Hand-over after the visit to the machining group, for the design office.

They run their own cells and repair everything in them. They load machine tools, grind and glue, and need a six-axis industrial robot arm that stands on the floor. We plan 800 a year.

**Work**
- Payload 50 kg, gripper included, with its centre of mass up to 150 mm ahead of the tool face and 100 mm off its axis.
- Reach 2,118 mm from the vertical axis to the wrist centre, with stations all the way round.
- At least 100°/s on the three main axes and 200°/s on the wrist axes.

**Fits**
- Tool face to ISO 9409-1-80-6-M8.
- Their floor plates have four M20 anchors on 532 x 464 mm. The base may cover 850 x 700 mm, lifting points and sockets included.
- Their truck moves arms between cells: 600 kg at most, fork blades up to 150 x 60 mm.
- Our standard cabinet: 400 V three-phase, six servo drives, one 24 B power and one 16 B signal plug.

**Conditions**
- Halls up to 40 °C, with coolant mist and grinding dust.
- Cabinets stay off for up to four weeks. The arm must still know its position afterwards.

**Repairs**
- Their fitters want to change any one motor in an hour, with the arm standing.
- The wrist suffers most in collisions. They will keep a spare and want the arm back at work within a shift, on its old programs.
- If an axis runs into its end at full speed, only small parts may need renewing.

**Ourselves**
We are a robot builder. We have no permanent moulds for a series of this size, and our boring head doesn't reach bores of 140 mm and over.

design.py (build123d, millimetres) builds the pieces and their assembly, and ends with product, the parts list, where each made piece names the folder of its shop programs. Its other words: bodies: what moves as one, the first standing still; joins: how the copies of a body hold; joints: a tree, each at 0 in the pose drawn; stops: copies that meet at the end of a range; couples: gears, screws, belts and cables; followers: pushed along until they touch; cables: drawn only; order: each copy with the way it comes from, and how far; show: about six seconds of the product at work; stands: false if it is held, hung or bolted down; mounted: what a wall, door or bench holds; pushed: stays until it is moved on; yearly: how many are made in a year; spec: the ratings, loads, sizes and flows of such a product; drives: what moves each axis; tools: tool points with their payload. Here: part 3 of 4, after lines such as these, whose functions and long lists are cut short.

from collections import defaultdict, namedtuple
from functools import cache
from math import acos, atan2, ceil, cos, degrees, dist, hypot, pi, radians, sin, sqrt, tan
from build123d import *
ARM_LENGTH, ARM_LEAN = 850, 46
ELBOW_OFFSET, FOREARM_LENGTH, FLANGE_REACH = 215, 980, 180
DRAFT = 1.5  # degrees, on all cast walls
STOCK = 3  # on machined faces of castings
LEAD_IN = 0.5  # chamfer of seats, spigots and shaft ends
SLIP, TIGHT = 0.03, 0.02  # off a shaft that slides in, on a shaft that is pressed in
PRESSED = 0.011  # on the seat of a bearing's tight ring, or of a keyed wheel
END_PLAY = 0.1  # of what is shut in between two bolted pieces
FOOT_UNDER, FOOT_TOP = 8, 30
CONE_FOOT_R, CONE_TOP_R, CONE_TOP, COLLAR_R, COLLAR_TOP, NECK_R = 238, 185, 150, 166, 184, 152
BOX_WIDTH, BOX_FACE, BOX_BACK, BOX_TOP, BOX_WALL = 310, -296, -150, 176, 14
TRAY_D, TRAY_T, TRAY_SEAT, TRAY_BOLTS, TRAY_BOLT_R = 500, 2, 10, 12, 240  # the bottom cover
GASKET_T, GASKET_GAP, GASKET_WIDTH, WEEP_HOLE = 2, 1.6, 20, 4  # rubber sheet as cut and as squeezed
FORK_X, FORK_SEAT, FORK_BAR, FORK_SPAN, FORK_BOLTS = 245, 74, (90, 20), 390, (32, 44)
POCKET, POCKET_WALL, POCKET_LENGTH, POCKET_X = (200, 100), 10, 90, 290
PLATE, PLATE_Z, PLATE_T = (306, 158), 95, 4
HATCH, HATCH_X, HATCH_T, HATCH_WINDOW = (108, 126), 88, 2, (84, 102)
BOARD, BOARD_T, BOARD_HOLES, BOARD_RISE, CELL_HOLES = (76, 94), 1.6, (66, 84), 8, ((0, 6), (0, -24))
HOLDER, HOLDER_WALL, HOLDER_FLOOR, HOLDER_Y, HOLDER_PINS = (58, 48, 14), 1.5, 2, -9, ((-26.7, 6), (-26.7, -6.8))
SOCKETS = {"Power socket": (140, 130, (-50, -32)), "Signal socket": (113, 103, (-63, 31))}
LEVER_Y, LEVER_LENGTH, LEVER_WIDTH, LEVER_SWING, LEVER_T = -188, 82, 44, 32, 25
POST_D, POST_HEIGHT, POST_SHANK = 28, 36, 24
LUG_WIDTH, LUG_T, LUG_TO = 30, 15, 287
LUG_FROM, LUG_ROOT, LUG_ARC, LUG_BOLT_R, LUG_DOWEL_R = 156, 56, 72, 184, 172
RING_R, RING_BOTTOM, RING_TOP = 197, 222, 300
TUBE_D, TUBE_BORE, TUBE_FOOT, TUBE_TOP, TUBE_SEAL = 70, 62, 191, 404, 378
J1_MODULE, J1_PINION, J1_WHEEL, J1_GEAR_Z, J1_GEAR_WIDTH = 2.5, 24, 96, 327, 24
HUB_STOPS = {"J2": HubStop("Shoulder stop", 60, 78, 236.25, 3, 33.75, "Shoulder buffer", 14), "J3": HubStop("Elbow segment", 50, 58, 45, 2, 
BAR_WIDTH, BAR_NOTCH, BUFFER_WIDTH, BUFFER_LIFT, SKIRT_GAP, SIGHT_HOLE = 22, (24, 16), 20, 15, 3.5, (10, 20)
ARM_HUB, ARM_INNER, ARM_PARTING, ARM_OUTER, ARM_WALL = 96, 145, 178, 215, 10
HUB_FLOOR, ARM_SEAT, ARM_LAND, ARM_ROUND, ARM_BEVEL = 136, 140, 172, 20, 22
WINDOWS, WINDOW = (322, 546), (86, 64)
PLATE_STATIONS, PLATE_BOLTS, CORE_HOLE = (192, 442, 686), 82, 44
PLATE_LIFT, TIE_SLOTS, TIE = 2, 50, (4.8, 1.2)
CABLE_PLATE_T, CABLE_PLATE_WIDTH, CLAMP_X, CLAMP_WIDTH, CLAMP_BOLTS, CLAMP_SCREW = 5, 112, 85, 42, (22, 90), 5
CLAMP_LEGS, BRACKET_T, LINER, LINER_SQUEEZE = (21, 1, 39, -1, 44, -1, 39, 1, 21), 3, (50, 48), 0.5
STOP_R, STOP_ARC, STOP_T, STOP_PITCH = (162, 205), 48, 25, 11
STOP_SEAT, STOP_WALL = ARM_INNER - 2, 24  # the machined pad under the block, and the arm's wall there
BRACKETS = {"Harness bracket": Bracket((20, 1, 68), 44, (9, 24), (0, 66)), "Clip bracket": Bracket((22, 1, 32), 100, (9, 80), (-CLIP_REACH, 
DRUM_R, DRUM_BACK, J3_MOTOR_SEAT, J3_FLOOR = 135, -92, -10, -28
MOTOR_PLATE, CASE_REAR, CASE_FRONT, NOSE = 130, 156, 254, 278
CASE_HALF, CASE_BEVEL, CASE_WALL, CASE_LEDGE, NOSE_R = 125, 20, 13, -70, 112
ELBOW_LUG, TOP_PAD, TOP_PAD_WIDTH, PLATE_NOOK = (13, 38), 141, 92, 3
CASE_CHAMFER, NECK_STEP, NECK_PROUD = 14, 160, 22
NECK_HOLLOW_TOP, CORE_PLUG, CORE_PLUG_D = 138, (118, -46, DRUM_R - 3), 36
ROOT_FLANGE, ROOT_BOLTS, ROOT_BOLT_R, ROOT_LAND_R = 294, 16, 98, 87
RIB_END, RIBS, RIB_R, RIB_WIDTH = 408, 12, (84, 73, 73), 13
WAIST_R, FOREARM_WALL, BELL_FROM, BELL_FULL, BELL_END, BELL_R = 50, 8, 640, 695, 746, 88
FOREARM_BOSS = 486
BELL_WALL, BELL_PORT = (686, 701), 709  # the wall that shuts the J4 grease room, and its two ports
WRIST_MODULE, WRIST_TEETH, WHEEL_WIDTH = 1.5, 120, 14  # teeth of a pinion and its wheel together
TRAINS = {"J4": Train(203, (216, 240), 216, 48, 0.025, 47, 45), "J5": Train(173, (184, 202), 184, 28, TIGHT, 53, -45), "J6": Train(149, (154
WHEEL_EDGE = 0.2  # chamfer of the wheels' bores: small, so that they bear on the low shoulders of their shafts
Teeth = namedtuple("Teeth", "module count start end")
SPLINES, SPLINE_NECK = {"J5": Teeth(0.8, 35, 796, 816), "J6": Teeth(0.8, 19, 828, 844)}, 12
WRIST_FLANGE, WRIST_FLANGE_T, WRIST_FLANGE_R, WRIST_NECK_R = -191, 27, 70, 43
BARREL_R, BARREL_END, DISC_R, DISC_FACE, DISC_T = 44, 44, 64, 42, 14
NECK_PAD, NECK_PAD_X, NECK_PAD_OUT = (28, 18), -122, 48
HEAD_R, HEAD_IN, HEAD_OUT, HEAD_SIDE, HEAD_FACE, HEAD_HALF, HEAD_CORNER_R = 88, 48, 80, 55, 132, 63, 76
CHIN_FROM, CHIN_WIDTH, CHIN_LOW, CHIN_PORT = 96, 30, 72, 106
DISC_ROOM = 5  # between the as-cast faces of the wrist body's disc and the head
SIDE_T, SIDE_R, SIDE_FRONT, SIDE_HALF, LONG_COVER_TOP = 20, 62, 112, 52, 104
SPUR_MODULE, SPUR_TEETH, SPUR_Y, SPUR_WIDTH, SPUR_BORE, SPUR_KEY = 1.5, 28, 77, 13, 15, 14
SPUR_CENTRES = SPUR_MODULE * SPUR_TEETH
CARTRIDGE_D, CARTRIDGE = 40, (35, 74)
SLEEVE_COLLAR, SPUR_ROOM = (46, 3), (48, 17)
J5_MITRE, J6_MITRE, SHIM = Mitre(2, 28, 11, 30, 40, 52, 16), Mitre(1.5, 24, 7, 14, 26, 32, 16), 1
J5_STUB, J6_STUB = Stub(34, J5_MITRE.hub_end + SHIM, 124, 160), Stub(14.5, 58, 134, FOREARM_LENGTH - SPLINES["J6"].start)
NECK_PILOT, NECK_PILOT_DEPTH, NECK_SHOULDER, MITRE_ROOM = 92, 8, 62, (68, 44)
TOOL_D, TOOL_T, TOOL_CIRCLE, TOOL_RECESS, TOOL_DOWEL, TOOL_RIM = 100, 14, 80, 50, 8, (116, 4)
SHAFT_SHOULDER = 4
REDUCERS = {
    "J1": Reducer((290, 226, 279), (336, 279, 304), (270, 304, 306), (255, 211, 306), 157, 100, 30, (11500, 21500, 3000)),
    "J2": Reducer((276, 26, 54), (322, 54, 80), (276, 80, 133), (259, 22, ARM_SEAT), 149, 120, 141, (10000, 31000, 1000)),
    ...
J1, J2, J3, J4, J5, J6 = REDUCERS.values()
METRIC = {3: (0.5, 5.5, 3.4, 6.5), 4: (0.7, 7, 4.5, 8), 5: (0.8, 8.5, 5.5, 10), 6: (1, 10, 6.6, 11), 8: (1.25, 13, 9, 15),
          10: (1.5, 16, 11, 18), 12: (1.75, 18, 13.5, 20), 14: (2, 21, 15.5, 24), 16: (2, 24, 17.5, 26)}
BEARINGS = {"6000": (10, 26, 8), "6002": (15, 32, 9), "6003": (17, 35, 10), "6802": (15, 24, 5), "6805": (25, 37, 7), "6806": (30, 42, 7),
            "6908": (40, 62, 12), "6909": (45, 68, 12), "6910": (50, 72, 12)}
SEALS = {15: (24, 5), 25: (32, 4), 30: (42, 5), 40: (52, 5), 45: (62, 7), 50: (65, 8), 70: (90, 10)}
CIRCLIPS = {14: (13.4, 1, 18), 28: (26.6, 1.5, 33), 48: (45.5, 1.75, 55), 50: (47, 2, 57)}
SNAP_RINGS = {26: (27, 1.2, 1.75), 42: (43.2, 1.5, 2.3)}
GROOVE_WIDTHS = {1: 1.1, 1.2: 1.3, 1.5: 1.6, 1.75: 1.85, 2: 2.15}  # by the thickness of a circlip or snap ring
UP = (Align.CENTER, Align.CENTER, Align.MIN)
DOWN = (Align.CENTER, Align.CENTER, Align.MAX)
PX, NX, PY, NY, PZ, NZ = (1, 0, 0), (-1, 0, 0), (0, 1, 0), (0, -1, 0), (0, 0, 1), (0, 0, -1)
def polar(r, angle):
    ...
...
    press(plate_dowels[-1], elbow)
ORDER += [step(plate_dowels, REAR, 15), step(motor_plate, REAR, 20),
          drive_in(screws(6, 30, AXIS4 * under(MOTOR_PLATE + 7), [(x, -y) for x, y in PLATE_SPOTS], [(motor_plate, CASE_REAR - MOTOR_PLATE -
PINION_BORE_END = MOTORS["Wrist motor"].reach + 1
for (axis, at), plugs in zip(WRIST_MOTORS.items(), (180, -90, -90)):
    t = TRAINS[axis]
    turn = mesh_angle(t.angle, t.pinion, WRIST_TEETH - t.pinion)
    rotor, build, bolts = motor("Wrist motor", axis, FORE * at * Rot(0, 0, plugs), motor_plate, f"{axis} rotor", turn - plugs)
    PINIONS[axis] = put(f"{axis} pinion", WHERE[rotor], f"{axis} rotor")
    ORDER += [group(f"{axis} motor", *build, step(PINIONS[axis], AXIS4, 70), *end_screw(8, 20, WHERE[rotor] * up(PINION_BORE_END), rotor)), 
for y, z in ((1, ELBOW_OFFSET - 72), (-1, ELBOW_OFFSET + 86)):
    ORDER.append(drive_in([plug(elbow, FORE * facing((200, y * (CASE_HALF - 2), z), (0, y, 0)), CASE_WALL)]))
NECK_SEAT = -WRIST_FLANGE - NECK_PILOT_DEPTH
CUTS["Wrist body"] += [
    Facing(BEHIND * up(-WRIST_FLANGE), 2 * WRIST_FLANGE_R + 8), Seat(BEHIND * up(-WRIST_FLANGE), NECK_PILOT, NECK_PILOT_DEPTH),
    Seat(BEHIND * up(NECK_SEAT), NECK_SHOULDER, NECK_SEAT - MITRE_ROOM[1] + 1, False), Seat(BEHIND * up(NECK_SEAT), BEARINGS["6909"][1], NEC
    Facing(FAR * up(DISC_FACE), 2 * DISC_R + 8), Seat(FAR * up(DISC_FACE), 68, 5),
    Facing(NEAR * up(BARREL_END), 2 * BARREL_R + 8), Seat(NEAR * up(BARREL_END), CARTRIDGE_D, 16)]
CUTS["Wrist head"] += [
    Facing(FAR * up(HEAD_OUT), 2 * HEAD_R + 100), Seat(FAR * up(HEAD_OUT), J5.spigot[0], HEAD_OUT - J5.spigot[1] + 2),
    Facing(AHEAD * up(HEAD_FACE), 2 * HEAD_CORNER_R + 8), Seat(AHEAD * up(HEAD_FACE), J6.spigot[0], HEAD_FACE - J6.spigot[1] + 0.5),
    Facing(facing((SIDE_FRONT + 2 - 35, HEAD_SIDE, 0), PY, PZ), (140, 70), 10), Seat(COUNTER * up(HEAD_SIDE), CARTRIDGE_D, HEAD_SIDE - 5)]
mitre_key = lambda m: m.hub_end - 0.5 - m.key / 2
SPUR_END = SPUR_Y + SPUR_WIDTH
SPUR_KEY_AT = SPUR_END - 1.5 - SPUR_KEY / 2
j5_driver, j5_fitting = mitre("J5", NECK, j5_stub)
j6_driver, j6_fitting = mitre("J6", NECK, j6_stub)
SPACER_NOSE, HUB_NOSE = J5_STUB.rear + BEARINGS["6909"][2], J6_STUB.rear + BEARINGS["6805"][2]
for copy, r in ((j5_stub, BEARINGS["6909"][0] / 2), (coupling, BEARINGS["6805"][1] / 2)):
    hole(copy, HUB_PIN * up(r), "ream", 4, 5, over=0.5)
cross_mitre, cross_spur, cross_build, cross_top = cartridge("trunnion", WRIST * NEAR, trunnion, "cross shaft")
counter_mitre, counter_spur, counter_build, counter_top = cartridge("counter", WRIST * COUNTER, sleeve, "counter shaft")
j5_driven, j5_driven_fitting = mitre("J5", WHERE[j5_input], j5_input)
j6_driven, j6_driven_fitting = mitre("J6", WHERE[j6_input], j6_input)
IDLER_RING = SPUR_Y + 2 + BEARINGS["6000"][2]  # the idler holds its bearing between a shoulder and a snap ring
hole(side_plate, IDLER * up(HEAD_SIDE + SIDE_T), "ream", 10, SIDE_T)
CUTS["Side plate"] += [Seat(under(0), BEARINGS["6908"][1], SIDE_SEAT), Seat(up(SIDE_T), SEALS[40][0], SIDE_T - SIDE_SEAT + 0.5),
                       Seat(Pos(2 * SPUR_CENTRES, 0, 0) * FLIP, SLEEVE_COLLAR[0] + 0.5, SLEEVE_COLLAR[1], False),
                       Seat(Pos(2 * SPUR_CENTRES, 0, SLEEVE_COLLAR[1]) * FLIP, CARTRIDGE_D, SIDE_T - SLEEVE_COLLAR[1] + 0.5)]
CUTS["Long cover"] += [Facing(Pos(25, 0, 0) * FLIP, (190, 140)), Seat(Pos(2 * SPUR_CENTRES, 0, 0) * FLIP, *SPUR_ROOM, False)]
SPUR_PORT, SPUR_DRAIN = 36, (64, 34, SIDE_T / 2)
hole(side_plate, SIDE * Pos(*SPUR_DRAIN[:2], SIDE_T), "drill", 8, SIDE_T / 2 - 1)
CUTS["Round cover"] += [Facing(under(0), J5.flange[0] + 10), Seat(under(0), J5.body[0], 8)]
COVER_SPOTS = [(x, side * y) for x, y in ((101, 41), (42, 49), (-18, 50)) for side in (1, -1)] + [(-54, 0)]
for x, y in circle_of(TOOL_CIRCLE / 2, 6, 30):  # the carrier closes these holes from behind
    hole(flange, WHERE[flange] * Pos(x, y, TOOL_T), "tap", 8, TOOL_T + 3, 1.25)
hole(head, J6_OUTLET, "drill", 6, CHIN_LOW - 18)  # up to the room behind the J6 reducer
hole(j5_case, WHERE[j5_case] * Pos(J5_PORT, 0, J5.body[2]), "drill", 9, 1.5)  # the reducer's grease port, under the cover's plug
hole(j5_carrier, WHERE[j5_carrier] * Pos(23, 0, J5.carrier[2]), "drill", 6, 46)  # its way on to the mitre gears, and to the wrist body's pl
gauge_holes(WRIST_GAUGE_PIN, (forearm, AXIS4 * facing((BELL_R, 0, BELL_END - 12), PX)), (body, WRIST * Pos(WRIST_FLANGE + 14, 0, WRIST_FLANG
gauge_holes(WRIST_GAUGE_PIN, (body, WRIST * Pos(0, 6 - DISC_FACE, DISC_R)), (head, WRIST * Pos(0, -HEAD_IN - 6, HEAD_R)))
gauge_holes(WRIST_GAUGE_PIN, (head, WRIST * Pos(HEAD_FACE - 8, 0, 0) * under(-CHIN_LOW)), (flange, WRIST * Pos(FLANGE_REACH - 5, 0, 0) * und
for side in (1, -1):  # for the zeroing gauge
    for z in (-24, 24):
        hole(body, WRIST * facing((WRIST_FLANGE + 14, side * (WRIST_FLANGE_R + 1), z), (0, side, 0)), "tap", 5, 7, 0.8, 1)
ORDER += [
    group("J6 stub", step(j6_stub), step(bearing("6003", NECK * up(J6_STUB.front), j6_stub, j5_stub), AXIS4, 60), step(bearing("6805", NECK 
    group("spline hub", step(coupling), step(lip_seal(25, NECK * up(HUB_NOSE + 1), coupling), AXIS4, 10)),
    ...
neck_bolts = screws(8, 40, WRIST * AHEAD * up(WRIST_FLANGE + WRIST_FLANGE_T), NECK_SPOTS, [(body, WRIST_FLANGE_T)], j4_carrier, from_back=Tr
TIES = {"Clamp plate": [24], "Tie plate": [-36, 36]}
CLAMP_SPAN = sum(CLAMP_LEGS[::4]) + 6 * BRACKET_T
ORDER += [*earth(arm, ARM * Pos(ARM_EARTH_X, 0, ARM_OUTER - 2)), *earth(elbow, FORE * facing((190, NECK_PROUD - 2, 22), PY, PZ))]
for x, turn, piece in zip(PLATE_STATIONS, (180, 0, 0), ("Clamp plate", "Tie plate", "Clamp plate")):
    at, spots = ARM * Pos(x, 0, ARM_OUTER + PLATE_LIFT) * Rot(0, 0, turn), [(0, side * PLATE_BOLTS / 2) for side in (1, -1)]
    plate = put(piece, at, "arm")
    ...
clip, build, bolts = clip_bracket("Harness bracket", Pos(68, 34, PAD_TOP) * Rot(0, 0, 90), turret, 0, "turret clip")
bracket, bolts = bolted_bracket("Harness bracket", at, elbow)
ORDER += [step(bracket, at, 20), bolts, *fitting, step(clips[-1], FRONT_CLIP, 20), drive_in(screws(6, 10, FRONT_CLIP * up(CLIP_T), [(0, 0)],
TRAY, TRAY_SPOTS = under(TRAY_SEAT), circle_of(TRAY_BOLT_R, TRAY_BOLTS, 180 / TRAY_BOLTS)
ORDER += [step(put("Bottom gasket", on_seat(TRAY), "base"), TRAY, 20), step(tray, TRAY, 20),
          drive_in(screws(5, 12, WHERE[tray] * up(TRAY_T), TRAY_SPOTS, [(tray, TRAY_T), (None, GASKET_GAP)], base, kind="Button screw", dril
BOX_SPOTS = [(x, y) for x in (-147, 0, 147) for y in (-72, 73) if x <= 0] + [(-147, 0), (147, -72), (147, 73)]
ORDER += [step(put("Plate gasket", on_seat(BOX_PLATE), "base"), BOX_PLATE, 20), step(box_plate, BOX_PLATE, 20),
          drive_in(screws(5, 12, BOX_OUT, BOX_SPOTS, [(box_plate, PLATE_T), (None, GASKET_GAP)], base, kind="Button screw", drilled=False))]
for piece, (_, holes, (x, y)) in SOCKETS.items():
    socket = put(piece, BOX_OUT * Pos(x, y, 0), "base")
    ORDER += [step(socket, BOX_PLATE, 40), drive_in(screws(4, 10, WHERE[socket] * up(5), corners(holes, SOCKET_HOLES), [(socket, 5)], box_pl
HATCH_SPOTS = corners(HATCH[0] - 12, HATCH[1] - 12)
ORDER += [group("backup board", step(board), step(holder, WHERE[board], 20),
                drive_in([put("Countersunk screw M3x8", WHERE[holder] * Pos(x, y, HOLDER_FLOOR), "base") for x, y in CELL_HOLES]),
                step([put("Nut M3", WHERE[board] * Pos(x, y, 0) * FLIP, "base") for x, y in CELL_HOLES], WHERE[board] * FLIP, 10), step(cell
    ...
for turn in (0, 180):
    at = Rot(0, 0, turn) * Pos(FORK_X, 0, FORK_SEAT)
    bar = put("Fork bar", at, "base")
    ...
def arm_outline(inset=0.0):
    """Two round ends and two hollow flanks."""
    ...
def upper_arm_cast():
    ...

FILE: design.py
@cache
def upper_arm_core():
    """A hollow between the hubs, walled off from the windows, with a print under each cable plate"""
    with BuildPart() as core:
        extrude(level(ARM_INNER + ARM_WALL, arm_outline(ARM_WALL + 2)), ARM_OUTER - ARM_INNER - 2 * ARM_WALL)
        chamfer(core.faces().sort_by(Axis.Z)[-1].edges(), ARM_BEVEL - 5)
        chamfer(core.faces().sort_by(Axis.Z)[0].edges(), 6)
        for x, r in ((0, J2.body[0] / 2 + 20), (ARM_LENGTH, J3.body[0] / 2 + 20)):
            add(rod(2 * r, ARM_HUB, ARM_OUTER, Pos(x, 0, 0)), mode=Mode.SUBTRACT)
        extrude(level(ARM_HUB, oblong(ARM_LENGTH - 150, 400, 0, ARM_LENGTH / 2 + 12)), 120, mode=Mode.INTERSECT)
        for x in WINDOWS:
            extrude(level(ARM_INNER, oblong(WINDOW[0] + 2 * ARM_WALL, WINDOW[1] + 2 * ARM_WALL, 20, x)), 80, mode=Mode.SUBTRACT)
        extrude(level(ARM_INNER, Pos(ARM_LENGTH, 0) * Rot(0, 0, 180) * sector(sum(STOP_R) / 2 - 15, sum(STOP_R) / 2 + 15, -2 * STOP_PITCH, 2 * STOP_PITCH)), STOP_SEAT + STOP_WALL - ARM_INNER, dir=PZ, mode=Mode.SUBTRACT)
        for x in PLATE_STATIONS:
            extrude(level(ARM_PARTING, disc(CORE_HOLE / 2, x)), 70, taper=DRAFT)
    return core.part


def make_upper_arm():
    with BuildPart() as arm:
        add(upper_arm_cast())
        add(upper_arm_core(), mode=Mode.SUBTRACT)
        machine("Upper arm")
    return arm.part


def case_outline(inset=0.0, corner=CASE_BEVEL, draft=True):
    """The gear case from behind, as (y, z). It is cut away where the drum and the arm's stop pass."""
    h, ledge, z = CASE_HALF - inset, CASE_LEDGE + inset, ELBOW_OFFSET
    d, c, nook = lean(CASE_HALF) * draft, corner - 0.6 * inset, inset
    points = [(0, h + d)] * draft + [(c - h, h), (-h, h - c), (-h, 5 + 0.4 * inset), (30 - h, -25 + 0.4 * inset), (30 - h, ledge), (nook, ledge - 0.8 * d), (nook, -h - d), (h - c, -h), (h, c - h), (h, h - c), (h - c, h)]
    return outline(*[(y, z + v) for y, v in points])

@cache
def elbow_housing_cast():
    rear = CASE_REAR - 2 * STOCK
    with BuildPart() as cast:
        extrude(end_view(rear, case_outline()), CASE_FRONT + 2 - rear)
        add(gable(facing((CASE_FRONT + 2, 0, ELBOW_OFFSET), PX, PY), 300), mode=Mode.SUBTRACT)
        for side in (1, -1):
            corner = [(CASE_FRONT + x, side * (CASE_HALF + y)) for x, y in ((-CASE_CHAMFER - 5, 5), (5, -CASE_CHAMFER + 1), (5, 5))]
            extrude(outline(*corner), 2 * ELBOW_OFFSET, mode=Mode.SUBTRACT)
        neck = side_view(0, teardrop(DRUM_R + 1, (0, 0), (CASE_FRONT - 2, 52, 24), (CASE_FRONT - 2, ELBOW_OFFSET - 55), (CASE_REAR + 8, ELBOW_OFFSET - 55), (CASE_REAR + 8, DRUM_R - 4)))
        extrude(neck, -DRUM_BACK, dir=NY, taper=DRAFT)
        extrude((neck & side_view(0, oblong(200, 196, 0, NECK_STEP + 100))).face(), NECK_PROUD, dir=PY, taper=DRAFT)
        add(rod(2 * NOSE_R, CASE_FRONT - 6, NOSE + 2 * STOCK, LINE))
        extrude(side_view(DRUM_BACK + 2, sector(*STOP_R, *ELBOW_LUG)), ARM_INNER - 5 + DRUM_BACK, dir=NY, taper=DRAFT)
        for way in (PY, NY):  # pad for the user's fittings
            extrude(side_view(0, oblong(22, 32, 4, CASE_FRONT - 12, ELBOW_OFFSET + TOP_PAD - 16)), TOP_PAD_WIDTH / 2, dir=way, taper=DRAFT)
        add(DRUM * Solid.revolve(section((0, -1), (51, -1), (53, -J3_FLOOR), (J3.spigot[0] / 2 - 3.5, -J3_FLOOR, 5), (J3.spigot[0] / 2 - 2.5, J3.flange[1] + STOCK),
                                         (J3.flange[0] / 2 - 3, J3.flange[1] + STOCK), (J3.flange[0] / 2 - 1.5, 1 - DRUM_BACK), (0, 1 - DRUM_BACK)), 360, Axis.Z), mode=Mode.SUBTRACT)
    return cast.part


@cache
def elbow_housing_core():
    """The gear room, with prints behind and in the nose, and the dry hollow of the neck, with a print on top"""
    with BuildPart() as core:
        extrude(end_view(CASE_REAR - 36, case_outline(CASE_WALL + 1)), CASE_FRONT - CASE_WALL - CASE_REAR + 36)
        wheel, boss = tip_d(WRIST_MODULE, WRIST_TEETH - TRAINS["J4"].pinion) / 2 + 4, J4_SEAL - 4
        add(LINE * Solid.revolve(section((0, CASE_REAR - 36), (wheel, CASE_REAR - 36), (wheel, CASE_FRONT - 10), (45, CASE_FRONT - 10), (42, boss), (29, boss), (29, NOSE + 45), (0, NOSE + 45)), 360, Axis.Z))
        extrude(side_view(30 - CASE_HALF, oblong(50, 40, 6, 190, ELBOW_OFFSET - 54)), CASE_WALL + 9, dir=PY, mode=Mode.SUBTRACT)  # boss for the harness bracket's screws
        rear, front = CASE_REAR - 12, CASE_FRONT - 18
        extrude(side_view(-12, outline((rear, 112, 8), (rear, -32, 8), (front, 60, 10), (front, NECK_HOLLOW_TOP, 8), (CASE_REAR + 22, NECK_HOLLOW_TOP, 8), (CASE_REAR + 22, 112, 8))), 66, dir=NY)
        extrude(side_view(-14, outline((NECK_STEP + 12, 74, 8), (NECK_STEP + 12, -2, 8), (front - 2, 60, 4), (front - 2, 74, 4))), NECK_PROUD - 2, dir=PY)
        extrude(side_view(-20, oblong(110, 136, 8, 105, 50).cut(disc(124)).face()), 56, dir=NY)
        add(rod(CORE_PLUG_D, -24, 36, Pos(CORE_PLUG)))
    return core.part


def make_elbow_housing():
    with BuildPart() as housing:
        add(elbow_housing_cast())
        add(elbow_housing_core(), mode=Mode.SUBTRACT)
        machine("Elbow housing")
    return housing.part


@cache
def motor_plate_cast():
    h, z, nook, thick = CASE_HALF + 2, ELBOW_OFFSET, PLATE_NOOK, CASE_REAR - MOTOR_PLATE + 2 * STOCK
    face = outline(*[(y, z + v, r) for y, v, r in ((-h, h + 2, 8), (-h, 0, 8), (30 - h, -28, 8), (30 - h, CASE_LEDGE - 1, 8), (nook, CASE_LEDGE - 1, 4), (nook, -h, 6), (h, -h, 8), (h, h + 2, 8))])
    with BuildPart() as cast:
        extrude(end_view(CASE_REAR + STOCK, face), thick, dir=NX, taper=DRAFT)
        extrude(end_view(CASE_REAR + STOCK, oblong(TOP_PAD_WIDTH, 32, 4, 0, z + TOP_PAD - 16)), thick, dir=NX, taper=DRAFT)  # pad for the user's fittings
        for at in WRIST_MOTORS.values():
            add(at * Solid.make_cone(50, 49, thick + 2, Plane((0, 0, -STOCK - 1))), mode=Mode.SUBTRACT)
    return cast.part


def make_motor_plate():
    with BuildPart() as plate:
        add(motor_plate_cast())
        machine("Motor plate")
    return plate.part


FOREARM_SPIGOT = (BEARINGS["6910"][1] - SLIP, NOSE - 4 + END_PLAY)


@cache
def forearm_cast():
    spigot, rear = FOREARM_SPIGOT[0] / 2 + STOCK, FOREARM_SPIGOT[1] - 2 * STOCK
    with BuildPart() as cast:
        revolve(section((0, rear), (spigot, rear), (spigot + 1, NOSE - STOCK), (NOSE_R, NOSE - STOCK), (NOSE_R, ROOT_FLANGE + 2, 2), (WAIST_R + 13, ROOT_FLANGE + 2, 6), (WAIST_R, RIB_END, 200),
                        (WAIST_R, BELL_FROM, 20), (BELL_R, BELL_FULL, 14), (BELL_R, BELL_END + 2 * STOCK), (0, BELL_END + 2 * STOCK)), Axis.Z)
        rib = lambda z, top: level(z, outline((WAIST_R - 6, -RIB_WIDTH / 2 - 1), (top, -RIB_WIDTH / 2 + 1, 4), (top, RIB_WIDTH / 2 - 1, 4), (WAIST_R - 6, RIB_WIDTH / 2 + 1)))
        for k, top in enumerate(RIB_R):  # two low ribs between each two tall ones
            with PolarLocations(0, RIBS // len(RIB_R), k * 360 / RIBS):
                add(Solid.make_loft([rib(ROOT_FLANGE - 1, top).outer_wire(), rib(RIB_END, WAIST_R - 0.5).outer_wire()], ruled=True))
        extrude(end_view(20, oblong(72, 22, 10.9, 0, FOREARM_BOSS)), WAIST_R + 14 - 20, taper=DRAFT)  # pad for the user's fittings
    return cast.part


@cache
def forearm_core():
    bore, seat = WAIST_R - FOREARM_WALL, J4.spigot[0] / 2 - STOCK
    with BuildPart() as core:
        revolve(section((0, NOSE - 55), (31, NOSE - 55), (31, ROOT_FLANGE - 6), (bore + 8, ROOT_FLANGE + 12, 8), (bore, RIB_END - 10), (bore, BELL_FROM + 3, 20), (seat, BELL_WALL[0], 3),
                        (29, BELL_WALL[0]), (29, BELL_WALL[1] + STOCK), (seat, BELL_WALL[1] + STOCK, 3), (seat, BELL_END + 55), (0, BELL_END + 55)), Axis.Z)
    return core.part


def make_forearm():
    d, rear = FOREARM_SPIGOT
    with BuildPart() as forearm:
        add(forearm_cast())
        add(forearm_core(), mode=Mode.SUBTRACT)
        revolve(section((0, rear - 10), (NOSE_R + 5, rear - 10), (NOSE_R + 5, NOSE), (d / 2, NOSE), (d / 2, rear + LEAD_IN), (d / 2 - LEAD_IN, rear), (0, rear)), Axis.Z, mode=Mode.SUBTRACT)
        revolve(section((ROOT_LAND_R, ROOT_FLANGE), (NOSE_R + 5, ROOT_FLANGE), (NOSE_R + 5, ROOT_FLANGE + 4), (ROOT_LAND_R, ROOT_FLANGE + 4)), Axis.Z, mode=Mode.SUBTRACT)  # land for the screw heads
        machine("Forearm")
    return forearm.part


CUTS["Forearm"] += [Facing(up(BELL_END), 2 * BELL_R + 8), Seat(up(BELL_END), J4.spigot[0], BELL_END - J4.spigot[1] + 2),
                    Seat(up(BELL_WALL[1] + STOCK), SEALS[50][0] + 15, STOCK, False, 1), Seat(up(BELL_WALL[1]), SEALS[50][0], BELL_WALL[1] - BELL_SEAL)]


@cache
def wrist_body_cast():
    front = WRIST_FLANGE + WRIST_FLANGE_T
    with BuildPart() as cast:
        add(rod(2 * DISC_R, DISC_FACE - DISC_T - 1, DISC_FACE + 2 * STOCK, FAR))
        add(gable(facing((0, DISC_T + 1 - DISC_FACE, 0), PY, PZ), 150), mode=Mode.SUBTRACT)
        add(rod(2 * BARREL_R, -DISC_FACE, BARREL_END + 2 * STOCK, NEAR))
        add(AHEAD * Solid.revolve(section((0, WRIST_FLANGE - 2 * STOCK), (WRIST_FLANGE_R, WRIST_FLANGE - 2 * STOCK), (WRIST_FLANGE_R, front, 2), (WRIST_NECK_R, front, 4), (WRIST_NECK_R - 1.5, -60), (WRIST_NECK_R - 3, 0), (0, 0)), 360, Axis.Z))
        for way in (PY, NY):  # pads for the zeroing gauge
            pad = side_view(way[1] * (WRIST_FLANGE_R - 12), oblong(20, 64, 4, WRIST_FLANGE + 13, 0))
            extrude(pad, 13, dir=way, taper=DRAFT)
        for way in (PZ, NZ):  # a small pad on each side of the neck
            extrude(oblong(NECK_PAD[0], 2 * NECK_PAD_OUT, 5, NECK_PAD_X), NECK_PAD[1] / 2, dir=way, taper=2 * DRAFT)
    return cast.part


@cache
def wrist_body_core():
    with BuildPart() as core:
        room, reach = MITRE_ROOM
        add([rod(BEARINGS["6909"][1] - 2 * STOCK, J5_STUB.front + STOCK, 40 - WRIST_FLANGE, BEHIND), rod(NECK_SHOULDER - 4, reach, J5_STUB.front + STOCK, BEHIND), rod(room, 10, reach, BEHIND)])
        add(FAR * Solid.revolve(section((0, -BARREL_END - 35), (17, -BARREL_END - 35), (17, 4 - CARTRIDGE[0]), (32, 4 - CARTRIDGE[0], 2), (32, DISC_FACE + 35), (0, DISC_FACE + 35)), 360, Axis.Z))
    return core.part


def make_wrist_body():
    with BuildPart() as body:
        add(wrist_body_cast())
        add(wrist_body_core(), mode=Mode.SUBTRACT)
        machine("Wrist body")
    return body.part


def clipped_round(draft=0.0):
    """The outline of the J6 housing: a square with wide round corners."""
    reach = sqrt(HEAD_CORNER_R**2 - (HEAD_HALF - draft) ** 2)
    edges = []
    for k in range(4):
        turn = lambda x, y: Vector(x, y).rotate(Axis.Z, 90 * k)
        flat = [turn(HEAD_HALF - draft, -reach), *[turn(HEAD_HALF, 0)] * bool(draft), turn(HEAD_HALF - draft, reach)]
        edges += [Edge.make_line(p, q) for p, q in zip(flat, flat[1:])]
        edges.append(Edge.make_three_point_arc(flat[-1], turn(*polar(HEAD_CORNER_R, 45)), turn(reach, HEAD_HALF - draft)))
    return upward(Face(Wire(edges)))


@cache
def wrist_head_cast():
    nose, front = 2 * SPUR_CENTRES, HEAD_FACE + 2 * STOCK
    with BuildPart() as ring:
        extrude(side_view(1 - HEAD_IN, teardrop(HEAD_R, (0, 0), (HEAD_FACE - 8, -52, 30), (HEAD_FACE - 2, 0, 60), (HEAD_FACE - 8, 52, 30))), HEAD_OUT + 2 * STOCK - HEAD_IN + 1, dir=NY)
        add(gable(facing((0, 1 - HEAD_IN, 0), PY, PZ), 280), mode=Mode.SUBTRACT)
    with BuildPart() as cast:
        extrude(end_view(50, clipped_round(1)), front - 50)
        wedge = outline((nose - 30, 0, 26), (nose + 16, -80), (front + 5, -80), (front + 5, 80), (nose + 16, 80))
        extrude(side_view(-100, wedge), 200, dir=PY, mode=Mode.INTERSECT)
        add(ring.part)
        extrude(level(10 - HEAD_HALF, oblong(HEAD_FACE + STOCK - CHIN_FROM, CHIN_WIDTH, 4, (HEAD_FACE + STOCK + CHIN_FROM) / 2)), CHIN_LOW + 10 - HEAD_HALF, dir=NZ, taper=DRAFT)  # boss for the grease outlet and the mastering pin
    return cast.part


@cache
def wrist_head_core():
    """The ring's bore with the room that the wrist body's disc turns in, and the room behind the J6 reducer."""
    with BuildPart() as core:
        add([rod(J5.spigot[0] - 2 * STOCK, 15, HEAD_OUT + 40, FAR), rod(2 * (DISC_R + DISC_ROOM), 15, J5.spigot[1] - 1, FAR)])
        add(gable(facing((0, -15, 0), PY, PZ), 150), mode=Mode.SUBTRACT)
        seat, floor = J6.spigot[0] / 2 - STOCK, J6.spigot[1] + STOCK
        add(AHEAD * Solid.revolve(section((0, 2 * SPUR_CENTRES - 4), (22, 2 * SPUR_CENTRES - 4, 6), (22, floor), (seat, floor), (seat, HEAD_FACE + 40), (0, HEAD_FACE + 40)), 360, Axis.Z))
    return core.part


def make_wrist_head():
    with BuildPart() as head:
        add(wrist_head_cast())
        add(wrist_head_core(), mode=Mode.SUBTRACT)
        machine("Wrist head")
    return head.part


def side_outline(inset=0.0):
    corner = (SIDE_FRONT - inset, SIDE_HALF - inset)
    return teardrop(SIDE_R - inset, (0, 0), (corner[0], -corner[1], 12), (*corner, 12))


@cache
def long_cover_cast():
    height = LONG_COVER_TOP - HEAD_SIDE - SIDE_T
    with BuildPart() as cast:
        extrude(level(-2, side_outline()), height + 2, taper=2)
        fillet(cast.faces().sort_by(Axis.Z)[-1].edges(), 10)
    return cast.part


@cache
def long_cover_core():
    """The room for the three spur gears, and its print"""
    height = LONG_COVER_TOP - HEAD_SIDE - SIDE_T - 4
    with BuildPart() as core:
        extrude(level(-2, side_outline(7)), height, taper=2)
        fillet(core.faces().sort_by(Axis.Z)[-1].edges(), 4)
        with Locations(*[(x, y, -2) for x, y in COVER_SPOTS]):
            Cone(8, 10, height, align=UP, mode=Mode.SUBTRACT)
        with Locations((SPUR_PORT, 0, height - 2)):
            Cone(9, 11, 4, align=DOWN, mode=Mode.SUBTRACT)
        extrude(level(-2, disc(SPUR_ROOM[0] / 2 - 2, 2 * SPUR_CENTRES)), SPUR_ROOM[1], taper=2)
        extrude(level(-2, side_outline(7)), 20, dir=NZ, taper=4)
    return core.part


def make_long_cover():
    with BuildPart() as cover:
        add(long_cover_cast())
        add(long_cover_core(), mode=Mode.SUBTRACT)
        machine("Long cover")
    return cover.part


@cache
def round_cover_cast():
    rim = J5.flange[0] / 2
    with BuildPart() as cast:
        revolve(section((0, -2), (rim + 0.5, -2), (rim, 10, 2), (rim - 15, 10), (rim - 18, 17, 4), (0, 17)), Axis.Z)
        extrude(level(16, oblong(80, 36, 17.9, -28)), 4, taper=15)
    return cast.part


@cache
def round_cover_core():
    """The room for the reducer's back, and its print"""
    r = J5.body[0] / 2
    with BuildPart() as core:
        revolve(section((0, -20), (r - 3.5, -20), (r - 2, -2), (r - 3, 10, 2), (0, 10)), Axis.Z)
    return core.part


def make_round_cover():
    with BuildPart() as cover:
        add(round_cover_cast())
        add(round_cover_core(), mode=Mode.SUBTRACT)
        machine("Round cover")
    return cover.part


# ================================================================ turned pieces
Turned = namedtuple("Turned", "start outside inside bore_edge", defaults=(None, LEAD_IN))
SPUR_D = tip_d(SPUR_MODULE, SPUR_TEETH)
LAND = (CARTRIDGE[0] + BEARINGS["6002"][2], CARTRIDGE[1] - BEARINGS["6002"][2])  # between a cross shaft's bearings
CARTRIDGE_BORE = [(32, LAND[0]), (28, LAND[1] - END_PLAY), (32, CARTRIDGE[1])]
T4, T5, T6 = TRAINS.values()
S5, S6 = SPLINES.values()
J5_SEAT, J6_SEAT = ((m.bore + TIGHT, m.hub_end + SHIM) for m in (J5_MITRE, J6_MITRE))
wheel_seat = lambda t: [(t.bore - 2 * SLIP, t.hub[0] - 0.5), (t.bore + t.fit, t.hub[1])]
# A seal's track is ground smaller than the bearing's seat behind it, so that the bearing passes over it without touching
seal_then_bearing = lambda d, bearing_at, shoulder: [(d - SLIP, bearing_at - 0.5), (d + PRESSED, shoulder)]
TURNED = {
    "Cable tube": Turned(TUBE_FOOT, [(TUBE_D + 4 * TIGHT, J1.carrier[1]), (TUBE_D + 2, TUBE_SEAL - 8), (TUBE_D, TUBE_TOP)], [(TUBE_BORE, TUBE_TOP)]),
    "Stop post": Turned(0, [(POST_SHANK + 2 * TIGHT, LEVER_T), (POST_D, LEVER_T + POST_HEIGHT)]),
    "Centre gear": Turned(0, [(tip_d(J1_MODULE, J1_WHEEL), J1_GEAR_WIDTH)], [(90, 12), (210, J1_GEAR_WIDTH)]),
    "J1 pinion": Turned(SHAFT_SHOULDER, [(50, SLEEVE_END - 28), (tip_d(J1_MODULE, J1_PINION), SLEEVE_END)], [(35, SLEEVE_END)]),
    "J4 shaft": Turned(T4.tail, [*wheel_seat(T4), *seal_then_bearing(50, J4_BEARING, NOSE - 4), (55, BELL_WALL[0] - 4), (50 - SLIP, J4_FRONT)],
                       [(42 + SLIP, T4.hub[0]), (38, J5_JOURNAL - END_PLAY), (42, J4_FRONT)]),
    "J5 shaft": Turned(T5.tail, [*wheel_seat(T5), *seal_then_bearing(30, T4.hub[0] - BEARINGS["6806"][2], T4.hub[0]), (34, J5_JOURNAL), (30 + PRESSED, S5.start - SPLINE_NECK),
                                 (tip_d(*S5[:2]), S5.end), (25, S5.end + 3)], [(24 + SLIP, T5.hub[0]), (20, S5.end + 3)]),
    "J6 shaft": Turned(T6.tail, [*wheel_seat(T6), *seal_then_bearing(15, T5.hub[0] - BEARINGS["6802"][2], T5.hub[0]), (18, S6.start - SPLINE_NECK), (tip_d(*S6[:2]), S6.end), (12, S6.end + 5)]),
    "J5 stub shaft": Turned(J5_STUB.nose, [J5_SEAT, (45 + PRESSED, J5_STUB.front + BEARINGS["6909"][2]), (50, J5_STUB.rear), (45 + PRESSED, SPACER_NOSE + 0.5), (45 - SLIP, J5_STUB.end)],
                            [(20, J6_STUB.front - 2), (30, J6_STUB.front), (35, J6_STUB.rear - END_PLAY), (37, J5_STUB.end)]),
    "J6 stub shaft": Turned(J6_STUB.nose, [J6_SEAT, (17 + PRESSED, J6_STUB.front + BEARINGS["6003"][2]), (22, J6_STUB.front + 13), (28, J6_STUB.rear), (25 + PRESSED, HUB_NOSE + 0.5), (25 - SLIP, J6_STUB.end)]),
    "Spline hub": Turned(HUB_NOSE + END_PLAY, [(37 - 2 * SLIP, J5_STUB.end + 2 * END_PLAY), (43, FOREARM_LENGTH - S5.start)],
                         [(SEALS[25][0], HUB_NOSE + 1 + SEALS[25][1]), (30, FOREARM_LENGTH - S5.end), (spline_bore(S5), FOREARM_LENGTH - S5.start)]),
    "Bearing spacer": Turned(SPACER_NOSE + END_PLAY, [(BEARINGS["6909"][1] - SLIP, NECK_SEAT), (NECK_PILOT - SLIP, 3.5 - WRIST_FLANGE)],
                             [(SEALS[45][0], SPACER_NOSE + 1 + SEALS[45][1]), (50, 3.5 - WRIST_FLANGE)]),
    "Trunnion": Turned(CARTRIDGE[0], [(CARTRIDGE_D - SLIP, BARREL_END), (72, HEAD_SIDE - 1), (46, HEAD_SIDE + 1), (CARTRIDGE_D + PRESSED, CARTRIDGE[1])], CARTRIDGE_BORE),
    "Bearing sleeve": Turned(CARTRIDGE[0], [(CARTRIDGE_D - SLIP, HEAD_SIDE), (SLEEVE_COLLAR[0], HEAD_SIDE + SLEEVE_COLLAR[1]), (CARTRIDGE_D - SLIP, CARTRIDGE[1])], CARTRIDGE_BORE),
    "Cross shaft": Turned(J6_STUB.nose, [J6_SEAT, (19, CARTRIDGE[0]), (SPUR_BORE + PRESSED, SPUR_END - 0.5)]),
    "Shaft spacer": Turned(LAND[0], [(20, LAND[1])], [(SPUR_BORE + 0.2, LAND[1])]),
    "Spur gear": Turned(CARTRIDGE[1], [(20, CARTRIDGE[1] + 1), (28, SPUR_Y), (SPUR_D, SPUR_END)], [(SPUR_BORE, SPUR_END)]),
    "Idler gear": Turned(SPUR_Y, [(SPUR_D, SPUR_END)], [(23, SPUR_Y + 2), (26 - PRESSED, SPUR_END)]),
    "Idler pin": Turned(HEAD_SIDE + 1, [(10 + 2 * TIGHT, HEAD_SIDE + SIDE_T), (14, SPUR_Y + 2), (10, SPUR_Y + 9.5)]),
    "Tool flange": Turned(0, [TOOL_RIM, (TOOL_D - SLIP, TOOL_T)], [(56, 3), (32, TOOL_T - 6), (TOOL_RECESS, TOOL_T)]),
}
TEETH = {"Centre gear": Teeth(J1_MODULE, J1_WHEEL, 0, J1_GEAR_WIDTH), "J1 pinion": Teeth(J1_MODULE, J1_PINION, SLEEVE_END - 28, SLEEVE_END),
         "Spur gear": Teeth(SPUR_MODULE, SPUR_TEETH, SPUR_Y, SPUR_END), "Idler gear": Teeth(SPUR_MODULE, SPUR_TEETH, SPUR_Y, SPUR_END), "J5 shaft": S5, "J6 shaft": S6}
SPLINED_BORES = {piece: s._replace(start=FOREARM_LENGTH - s.end - 2, end=FOREARM_LENGTH - s.start) for piece, s in (("Spline hub", S5), ("J6 stub shaft", S6))}
KEYED_BORES = {"J1 pinion": (35, SHAFT_SHOULDER, SLEEVE_END), "Spur gear": (SPUR_BORE, CARTRIDGE[1], SPUR_END)}
J5_SLOT, J6_SLOT = ((m.bore, mitre_key(m), m.key) for m in (J5_MITRE, J6_MITRE))
KEY_SLOTS = defaultdict(list, {"J4 shaft": [(50, *J4_KEY)], "J5 stub shaft": [J5_SLOT], "J6 stub shaft": [J6_SLOT], "Cross shaft": [J6_SLOT, (SPUR_BORE, SPUR_KEY_AT, SPUR_KEY)]})
GROOVES = defaultdict(list, {f"{axis} shaft": [(int(root_d(*s[:2]) - 0.1), s.start - SPLINE_NECK, s.start)] for axis, s in SPLINES.items()})  # where the hob runs out
for axis, t in TRAINS.items():
    start, end = t.teeth_at - MOTOR_PLATE - 1, t.teeth_at - MOTOR_PLATE + WHEEL_WIDTH + 1
    outside = [(42, start), (tip_d(WRIST_MODULE, t.pinion), end)] + [(42, PINION_BORE_END)] * (end < PINION_BORE_END)
    TURNED[f"{axis} pinion"] = Turned(SHAFT_SHOULDER, outside, [(22, PINION_BORE_END)] + [(32, end)] * (end > PINION_BORE_END))
    TEETH[f"{axis} pinion"], KEYED_BORES[f"{axis} pinion"] = Teeth(WRIST_MODULE, t.pinion, start, end), (22, SHAFT_SHOULDER, PINION_BORE_END)
    teeth, hub = Teeth(WRIST_MODULE, WRIST_TEETH - t.pinion, t.teeth_at, t.teeth_at + WHEEL_WIDTH), t.bore + 18
    outside = [(hub, teeth.start)] * (teeth.start > t.hub[0]) + [(tip_d(*teeth[:2]), teeth.end)] + [(hub, t.hub[1])] * (teeth.end < t.hub[1])
    TURNED[f"{axis} wheel"] = Turned(t.hub[0], outside, [(t.bore, t.hub[1])], WHEEL_EDGE)
    TEETH[f"{axis} wheel"], KEYED_BORES[f"{axis} wheel"] = teeth, (t.bore, *t.hub)
    KEY_SLOTS[f"{axis} shaft"].append((t.bore, *wheel_key(t)))
    GROOVES[f"{axis} shaft"].append((CIRCLIPS[t.bore][0], t.hub[0] - GROOVE_WIDTHS[CIRCLIPS[t.bore][1]], t.hub[0]))
GROOVES["J4 shaft"].append((CIRCLIPS[50][0], J4_BEARING - GROOVE_WIDTHS[CIRCLIPS[50][1]], J4_BEARING))

BORE_GROOVES = {piece: (SNAP_RINGS[bore][0], z, z + GROOVE_WIDTHS[SNAP_RINGS[bore][1]]) for piece, bore, z in (("J4 shaft", 42, J5_RING), ("Idler gear", 26, IDLER_RING))}
# Seal tracks and splines are induction-hardened in one scan, from z to z, and the long shafts then straightened; thin tails, keyways and pin holes stay soft.
# The splines are put together with MoS2 paste
HARD_ZONES = {"J4 shaft": (T4.hub[1] + 6, J4_INPUT[0]), "J5 shaft": (T5.hub[1], S5.end), "J6 shaft": (T6.hub[1], S6.end), "J5 stub shaft": (SPACER_NOSE, SPACER_NOSE + 11),
              "J6 stub shaft": (J6_STUB.rear, J6_STUB.end), "Spline hub": (FOREARM_LENGTH - S5.end, FOREARM_LENGTH - S5.start)}
for piece in ("Cross shaft", "Idler pin"):
    HOLES[piece].append(Hole(up(TURNED[piece].outside[-1][1]), "tap", 5, 11, METRIC[5][0]))
HOLES["J6 stub shaft"].append(Hole(up(J6_STUB.end), "blind", spline_bore(S6), 25))  # with room for the broach's chips


def turned_piece(piece):
    """A turned body, then its keyways, splines, grooves, holes and teeth."""
    teeth = TEETH.get(piece)
    with BuildPart() as part:
        revolve(turned(*TURNED[piece], sharp=tip_d(*teeth[:2]) if teeth else 0), Axis.Z)
        if piece in KEYED_BORES:
            add(keyway(*KEYED_BORES[piece]), mode=Mode.SUBTRACT)
        if s := SPLINED_BORES.get(piece):
            extrude(level(s.start, Face(Wire.make_polygon(spline_gaps(s)))), s.end - s.start, dir=PZ, mode=Mode.SUBTRACT)
        for slot in KEY_SLOTS[piece]:
            add(key_slot(*slot), mode=Mode.SUBTRACT)
        for d, z0, z1 in GROOVES[piece] + ([(root_d(*teeth[:2]) - 1, teeth.start, teeth.end)] if teeth else []):
            revolve(section((d / 2, z0), (d, z0), (d, z1), (d / 2, z1)), Axis.Z, mode=Mode.SUBTRACT)
        if piece in BORE_GROOVES:
            add(rod(*BORE_GROOVES[piece]), mode=Mode.SUBTRACT)
        machine(piece)
        if teeth:
            extrude(level(teeth.start, toothed(teeth.module, teeth.count)), teeth.end - teeth.start)
    return part.part


def make_cable_tube():
    return turned_piece("Cable tube")


def make_stop_post():
    return turned_piece("Stop post")


def make_centre_gear():
    return turned_piece("Centre gear")


def make_j1_pinion():
    return turned_piece("J1 pinion")


def make_j4_shaft():
    return turned_piece("J4 shaft")


def make_j5_shaft():
    return turned_piece("J5 shaft")


def make_j6_shaft():
    return turned_piece("J6 shaft")


def make_j5_stub_shaft():
    return turned_piece("J5 stub shaft")


def make_j6_stub_shaft():
    return turned_piece("J6 stub shaft")


def make_spline_hub():
    return turned_piece("Spline hub")


def make_j4_pinion():
    return turned_piece("J4 pinion")


def make_j5_pinion():
    return turned_piece("J5 pinion")


def make_j6_pinion():
    return turned_piece("J6 pinion")


def make_j4_wheel():
    return turned_piece("J4 wheel")


def make_j5_wheel():
    return turned_piece("J5 wheel")


def make_j6_wheel():
    return turned_piece("J6 wheel")


def make_bearing_spacer():
    return turned_piece("Bearing spacer")


def make_trunnion():
    return turned_piece("Trunnion")


def make_bearing_sleeve():
    return turned_piece("Bearing sleeve")


def make_cross_shaft():
    return turned_piece("Cross shaft")


def make_shaft_spacer():
    return turned_piece("Shaft spacer")


def make_spur_gear():
    return turned_piece("Spur gear")


def make_idler_gear():
    return turned_piece("Idler gear")


def make_idler_pin():
    return turned_piece("Idler pin")


def make_tool_flange():
    return turned_piece("Tool flange")


# ================================================================ pieces cut from sheet, plate and tube
def pierced(face, d, spots):
    return face.cut(*[disc(d / 2, x, y) for x, y in spots]).face()


def connector_plate_blank():
    cutouts = [oblong(holes - 17, 35, 3, x, y) for _, holes, (x, y) in SOCKETS.values()]
    return pierced(oblong(*PLATE, 6).cut(oblong(*HATCH_WINDOW, 4, HATCH_X), *cutouts), METRIC[5][2], BOX_SPOTS)


def battery_cover_blank():
    return pierced(pierced(oblong(*HATCH, 5), METRIC[4][2], HATCH_SPOTS), 4.2, corners(*BOARD_HOLES))


def cable_plate_blank(back, front, ties):
    slots = [oblong(8, 5, 1, x, side * TIE_SLOTS / 2) for x in ties for side in (1, -1)]
    plate = oblong(front + back, CABLE_PLATE_WIDTH, 6, (front - back) / 2).cut(*slots)
    return pierced(plate, METRIC[8][2], [(0, side * PLATE_BOLTS / 2) for side in (1, -1)])


def clamp_plate_blank():
    return cable_plate_blank(28, CLAMP_X + CLAMP_WIDTH / 2 + 2, TIES["Clamp plate"])


def tie_plate_blank():
    return cable_plate_blank(56, 56, TIES["Tie plate"])


def fork_bar_blank():
    return oblong(FORK_BAR[0], FORK_SPAN).cut(disc(CONE_FOOT_R - 14, -FORK_X), oblong(48, 150, 8, -FORK_BAR[0] / 2)).face()


def stop_lever_blank():
    return oblong(LEVER_LENGTH + LEVER_WIDTH, LEVER_WIDTH, LEVER_WIDTH / 2, LEVER_LENGTH / 2)


def stop_lug_blank():
    tongue = outline((RING_R - 12, -LUG_ROOT / 2), (LUG_TO, -LUG_WIDTH / 2, 3), (LUG_TO, LUG_WIDTH / 2, 3), (RING_R - 12, LUG_ROOT / 2))
    blank = (sector(LUG_FROM, RING_R - 2, -LUG_ARC / 2, LUG_ARC / 2) + tongue).face()
    return blank.fillet_2d(12, [v for v in blank.vertices() if v.X < RING_R])


def elbow_stop_blank(grown=0):
    half = STOP_ARC / 2 + degrees(grown / STOP_R[0])
    return sector(STOP_R[0] - grown, STOP_R[1] + grown, -half, half)


def bottom_cover_blank():
    return pierced(pierced(disc(TRAY_D / 2), METRIC[5][2], TRAY_SPOTS), WEEP_HOLE, [(0, 0)])


def bottom_gasket_blank():
    return pierced(disc(TRAY_D / 2).cut(disc(TRAY_D / 2 - GASKET_WIDTH)), METRIC[5][2], TRAY_SPOTS)


def plate_gasket_blank():
    return pierced(oblong(*PLATE, 6).cut(oblong(BOX_WIDTH - 2 * BOX_WALL, BOX_TOP - BOX_WALL - FOOT_TOP - 2, 10, 0, 2)), METRIC[5][2], BOX_SPOTS)


def battery_gasket_blank():
    return pierced(oblong(*HATCH, 5).cut(oblong(*HATCH_WINDOW, 4)), METRIC[4][2], HATCH_SPOTS)


def side_plate_blank():
    return pierced(pierced(side_outline(), SEALS[40][0] - 4, [(0, 0)]), 26, [(2 * SPUR_CENTRES, 0)])


FLATS = {"Connector plate": (connector_plate_blank, PLATE_T), "Battery cover": (battery_cover_blank, HATCH_T), "Clamp plate": (clamp_plate_blank, CABLE_PLATE_T),
         "Tie plate": (tie_plate_blank, CABLE_PLATE_T), "Fork bar": (fork_bar_blank, FORK_BAR[1]), "Stop lever": (stop_lever_blank, LEVER_T), "Stop lug": (stop_lug_blank, LUG_T),
         "Elbow stop": (elbow_stop_blank, STOP_T), "Side plate": (side_plate_blank, SIDE_T), "Bottom cover": (bottom_cover_blank, TRAY_T),
         "Bottom gasket": (bottom_gasket_blank, GASKET_T), "Plate gasket": (plate_gasket_blank, GASKET_T), "Battery gasket": (battery_gasket_blank, GASKET_T)}


def flat_piece(piece):
    blank, thickness = FLATS[piece]
    with BuildPart() as part:
        extrude(blank(), thickness, dir=PZ)
        machine(piece)
    return part.part


def make_connector_plate():
    return flat_piece("Connector plate")


def make_battery_cover():
    return flat_piece("Battery cover")


def make_clamp_plate():
    return flat_piece("Clamp plate")


def make_tie_plate():
    return flat_piece("Tie plate")


def make_fork_bar():
    return flat_piece("Fork bar")


def make_stop_lever():
    return flat_piece("Stop lever")


def make_stop_lug():
    return flat_piece("Stop lug")


def make_elbow_stop():
    return flat_piece("Elbow stop")


def make_side_plate():
    return flat_piece("Side plate")


def make_bottom_cover():
    return flat_piece("Bottom cover")


def make_bottom_gasket():
    return flat_piece("Bottom gasket")


def make_plate_gasket():
    return flat_piece("Plate gasket")


def make_battery_gasket():
    return flat_piece("Battery gasket")


def bar_blank(axis):
    s, middle = HUB_STOPS[axis], bar_middle(axis)
    with BuildPart() as bar:
        extrude(sector(middle - BAR_WIDTH / 2, middle + BAR_WIDTH / 2, -s.arc / 2, s.arc / 2), s.height, dir=PZ)
    return bar.part


def stop_bar(axis):
    with BuildPart() as bar:
        add(bar_blank(axis))
        machine(HUB_STOPS[axis].bar)
    return bar.part


def buffer_blank(axis):
    s, half, out = HUB_STOPS[axis], buffer_half(axis), BUFFER_WIDTH / 2
    mitre = out * tan(radians(s.buffer_arc / 2))
    with BuildPart() as buffer:
        extrude(outline((-out, mitre - half), (out, -mitre - half), (out, half + mitre), (-out, half - mitre)), (s.height - BUFFER_LIFT) / 2, both=True)
    return buffer.part


def stop_buffer(axis):
    with BuildPart() as buffer:
        add(buffer_blank(axis))
        machine(HUB_STOPS[axis].buffer)
    return buffer.part


def make_shoulder_stop():
    return stop_bar("J2")


def make_elbow_segment():
    return stop_bar("J3")


def make_shoulder_buffer():
    return stop_buffer("J2")


def make_elbow_buffer():
    return stop_buffer("J3")


def make_cable_clamp():
    with BuildPart() as clamp:
        extrude(Pos(-CLAMP_SPAN / 2, 0, 0) * folded(CLAMP_LEGS, BRACKET_T), CLAMP_WIDTH / 2, both=True)
        with Locations(*corners(*CLAMP_BOLTS[::-1])):
            Cylinder(METRIC[CLAMP_SCREW][2] / 2, BRACKET_T, align=UP, mode=Mode.SUBTRACT)
    return clamp.part


def angle_bracket(b):
    with BuildPart() as bracket:
        extrude(folded(b.legs, BRACKET_T), b.width / 2, both=True)
        for side in (1, -1):
            add(rod(METRIC[6][2], 0, BRACKET_T, Pos(b.bolts[0], side * b.bolts[1] / 2, 0)), mode=Mode.SUBTRACT)
        extrude(end_view(b.legs[0], disc(METRIC[6][2] / 2, *b.eye)), 3 * BRACKET_T, mode=Mode.SUBTRACT)
    return bracket.part


def make_harness_bracket():
    return angle_bracket(BRACKETS["Harness bracket"])


def make_clip_bracket():
    return angle_bracket(BRACKETS["Clip bracket"])


def make_fork_pocket():
    with BuildPart() as pocket:
        extrude(side_view(0, oblong(*POCKET, 2 * POCKET_WALL)), POCKET_LENGTH / 2, both=True)
        extrude(side_view(0, oblong(POCKET[0] - 2 * POCKET_WALL, POCKET[1] - 2 * POCKET_WALL, POCKET_WALL)), POCKET_LENGTH / 2, both=True, mode=Mode.SUBTRACT)
    return pocket.part


def make_backup_board():
    with BuildPart() as board:
        extrude(pierced(pierced(pierced(oblong(*BOARD), 3.2, corners(*BOARD_HOLES)), 4, CELL_HOLES), 1.2, HOLDER_PINS), BOARD_T, dir=PZ)
    return board.part


# ================================================================ bought units and standard parts
def motor_room(m):
    """The stator's bore, and where the brake begins and ends"""
    return round(0.55 * m.frame), 42 - m.length, 12 - m.length


def make_motor_stator(m):
    half, (bore, _, back), groove = m.frame / 2, motor_room(m), motor_seal(m) / 2
    spots, bell = circle_of(m.circle / 2, 4, 45), 0.22 * m.length
    with BuildPart() as stator:
        extrude(level(bell - m.length, oblong(m.frame - 6, m.frame - 6, 8)), m.length - bell - m.flange)
        for k in range(4):  # a channel at each corner for the screws, two grooves on each side
            extrude(level(-m.length, Rot(0, 0, 45 + 90 * k) * oblong(80, 0.28 * m.frame, 6, m.circle / 2 - m.screw + 39)), m.length - m.flange, mode=Mode.SUBTRACT)
            for side in (1, -1):
                extrude(level(bell - m.length + 8, Rot(0, 0, 90 * k) * oblong(8, 5, 0, half - 3, side * 0.17 * m.frame)), m.length - bell - m.flange - 16, mode=Mode.SUBTRACT)
        extrude(level(-m.flange, oblong(m.frame, m.frame, 12 if m.frame > 150 else 6)), m.flange)
        revolve(section((0, -m.length), (half - 3.5, -m.length, 3), (half - 3.5, bell - m.length), (0, bell - m.length)), Axis.Z)
        for x, y in circle_of(0.485 * m.frame - 2, 4, 28):  # tie bolts
            add(rod(0.08 * m.frame, 6 - m.length, -m.flange, Pos(x, y, 0)))
            add(rod(0.05 * m.frame, 1 - m.length, 6 - m.length, Pos(x, y, 0)))
            add(Pos(x, y, 0) * FLIP * hex_socket(0.025 * m.frame, m.length - 1, 3), mode=Mode.SUBTRACT)
        for k in range(4):  # the end cover's ears and screws
            extrude(level(-m.length, Rot(0, 0, 90 * k) * oblong(0.16 * m.frame, 0.09 * m.frame, 2, half - 3 - 0.08 * m.frame, -0.25 * m.frame)), bell)
        for x, y in circle_of(0.4 * m.frame, 4, 62):
            add(rod(0.045 * m.frame, -m.length - 2.5, 1 - m.length, Pos(x, y, 0)))
            add(Pos(x, y, 0) * FLIP * hex_socket(0.022 * m.frame, m.length + 2.5, 2), mode=Mode.SUBTRACT)
        revolve(section((half - 4.5, 9 - m.length), (m.frame, 9 - m.length), (m.frame, 10 - m.length), (half - 4.5, 10 - m.length)), Axis.Z, mode=Mode.SUBTRACT)  # its seam
        extrude(end_view(half - 4, oblong(0.24 * m.frame, 28, 2, 0, -m.flange - 30)), 1.5)  # rating plate
        add(rod(m.pilot - SLIP, 0, 3))
        with Locations((half - 6, 0, 24 - m.length)):  # power socket and plug
            Box(26, 0.24 * m.frame, 40, align=(Align.MIN, Align.CENTER, Align.CENTER))
        for d, start, end in ((0.17, 0, 1), (0.21, 0.3, 0.55), (0.2, 0.7, 0.92)):
            add(rod(d * m.frame, half + 10 + start * (m.plug - 10), half + 12 + end * (m.plug - 10), up(24 - m.length) * AHEAD))
        revolve(section((groove - 0.3, -1.6), (groove + 2.3, -1.6), (groove + 2.3, 0), (groove - 0.3, 0)), Axis.Z, mode=Mode.SUBTRACT)
        add([rod(bore, back, -m.flange), rod(m.shaft + 8.2, -m.flange, 3), rod(m.shaft + 0.2, -m.length, back)], mode=Mode.SUBTRACT)
        add([rod(METRIC[m.screw][2], -m.flange, 0, Pos(x, y, 0)) for x, y in spots], mode=Mode.SUBTRACT)
    return stator.part


def make_motor_rotor(m):
    bore, brake, _ = motor_room(m)
    with BuildPart() as rotor:
        revolve(turned(-m.length - 14, [(m.shaft, brake + 0.5), (bore - 2, -m.flange - 0.1), (m.shaft + 8, SHAFT_SHOULDER), (m.shaft - SLIP, m.reach)]), Axis.Z)
        add(key_slot(m.shaft, m.reach / 2 + 3, m.reach - 14))
        add(rod(m.screw, m.reach - 28, m.reach), mode=Mode.SUBTRACT)
    return rotor.part


def make_motor_brake(m):
    bore, front, back = motor_room(m)
    with BuildPart() as brake:
        revolve(turned(back, [(bore, front)], [(m.shaft + 0.2, front)]), Axis.Z)
    return brake.part


def make_motor_encoder(m):
    with BuildPart() as encoder:
        revolve(section((0, -m.length - m.cap), (37, -m.length - m.cap, 3), (38, -m.length), (m.shaft / 2 + 0.1, -m.length), (m.shaft / 2 + 0.1, -m.length - 15), (0, -m.length - 15)), Axis.Z)
        for x, y in circle_of(41, 4, 45):  # the cap's feet and screws
            add([rod(11, -m.length - 4, -m.length, Pos(x, y, 0)), rod(5, -m.length - 6, -m.length - 4, Pos(x, y, 0))])
        for d, end in ((24, 46), (18, 62), (13, 76)):
            add(rod(d, 30, end, up(-m.length - m.cap / 2) * AHEAD))
    return encoder.part


def pin_ring(r):
    """The land of a reducer's case, between its two main bearings."""
    length = r.body[2] - r.spigot[1]
    return r.carrier[0] - 10, r.spigot[1] + round(0.36 * length), r.spigot[1] + round(0.6 * length)


def make_reducer_case(axis):
    r = REDUCERS[axis]
    (spigot, start, shoulder), (flange, _, back), (body, _, end), bore = r.spigot, r.flange, r.body, r.carrier[0] + 1
    ring, low, high = pin_ring(r)
    inside = [(bore, low + 0.05), (ring + 0.05, high - 0.05), *([(bore, end - 1.5), (0, end)] if axis == "J5" else [(bore, end)])]
    with BuildPart() as case:
        revolve(turned(start, [(spigot - SLIP, shoulder), (flange - SLIP, back), (body - SLIP, end)], inside), Axis.Z)
        if axis == "J6":
            extrude(level(start, clipped_round()), end - start, mode=Mode.INTERSECT)
        revolve(section((spigot / 2 - 2.5, shoulder - 10), (spigot / 2, shoulder - 10), (spigot / 2, shoulder - 6), (spigot / 2 - 2.5, shoulder - 6)), Axis.Z, mode=Mode.SUBTRACT)
        machine(f"{axis} reducer case")
    return case.part

CARRIER_BORES = {"J1": [(112, 220), (99.1, 306)], "J2": [(56, 112), (44, ARM_SEAT)], "J3": [(56, 126), (44, ARM_SEAT)],
                 "J4": [(60.1, 724.9), (68.1, J4_INPUT[1] + 0.1), (44, J4.carrier[2] - 4), (NECK_PILOT, J4.carrier[2])], "J5": [(46, J5_STUB.front + 2), (36.1, 96)],
                 "J6": [(30, 119), (20.1, 150.1), (0, J6.carrier[2])]}


def make_reducer_carrier(axis):
    r = REDUCERS[axis]
    (d, start, end), (ring, low, high) = r.carrier, pin_ring(r)
    with BuildPart() as carrier:
        revolve(turned(start, [(d - SLIP, low), (ring, high), (d - SLIP, end)], CARRIER_BORES[axis]), Axis.Z)
        if axis in ("J1", "J2", "J3"):
            groove, face, floor = r.carrier_bolts - 16, *((start, start + 2.4) if axis == "J1" else (end, end - 2.4))
            revolve(section((groove - 0.5, floor), (groove + 3.5, floor), (groove + 3.5, face), (groove - 0.5, face)), Axis.Z, mode=Mode.SUBTRACT)
        if axis == "J5":
            revolve(turned(start - 4, [(68 - SLIP, start + 1)], [(48, start + 1)]), Axis.Z)
        if axis == "J6":
            revolve(turned(end - 1, [(56 - SLIP, end + 2.5)]), Axis.Z)
        machine(f"{axis} reducer carrier")
    return carrier.part
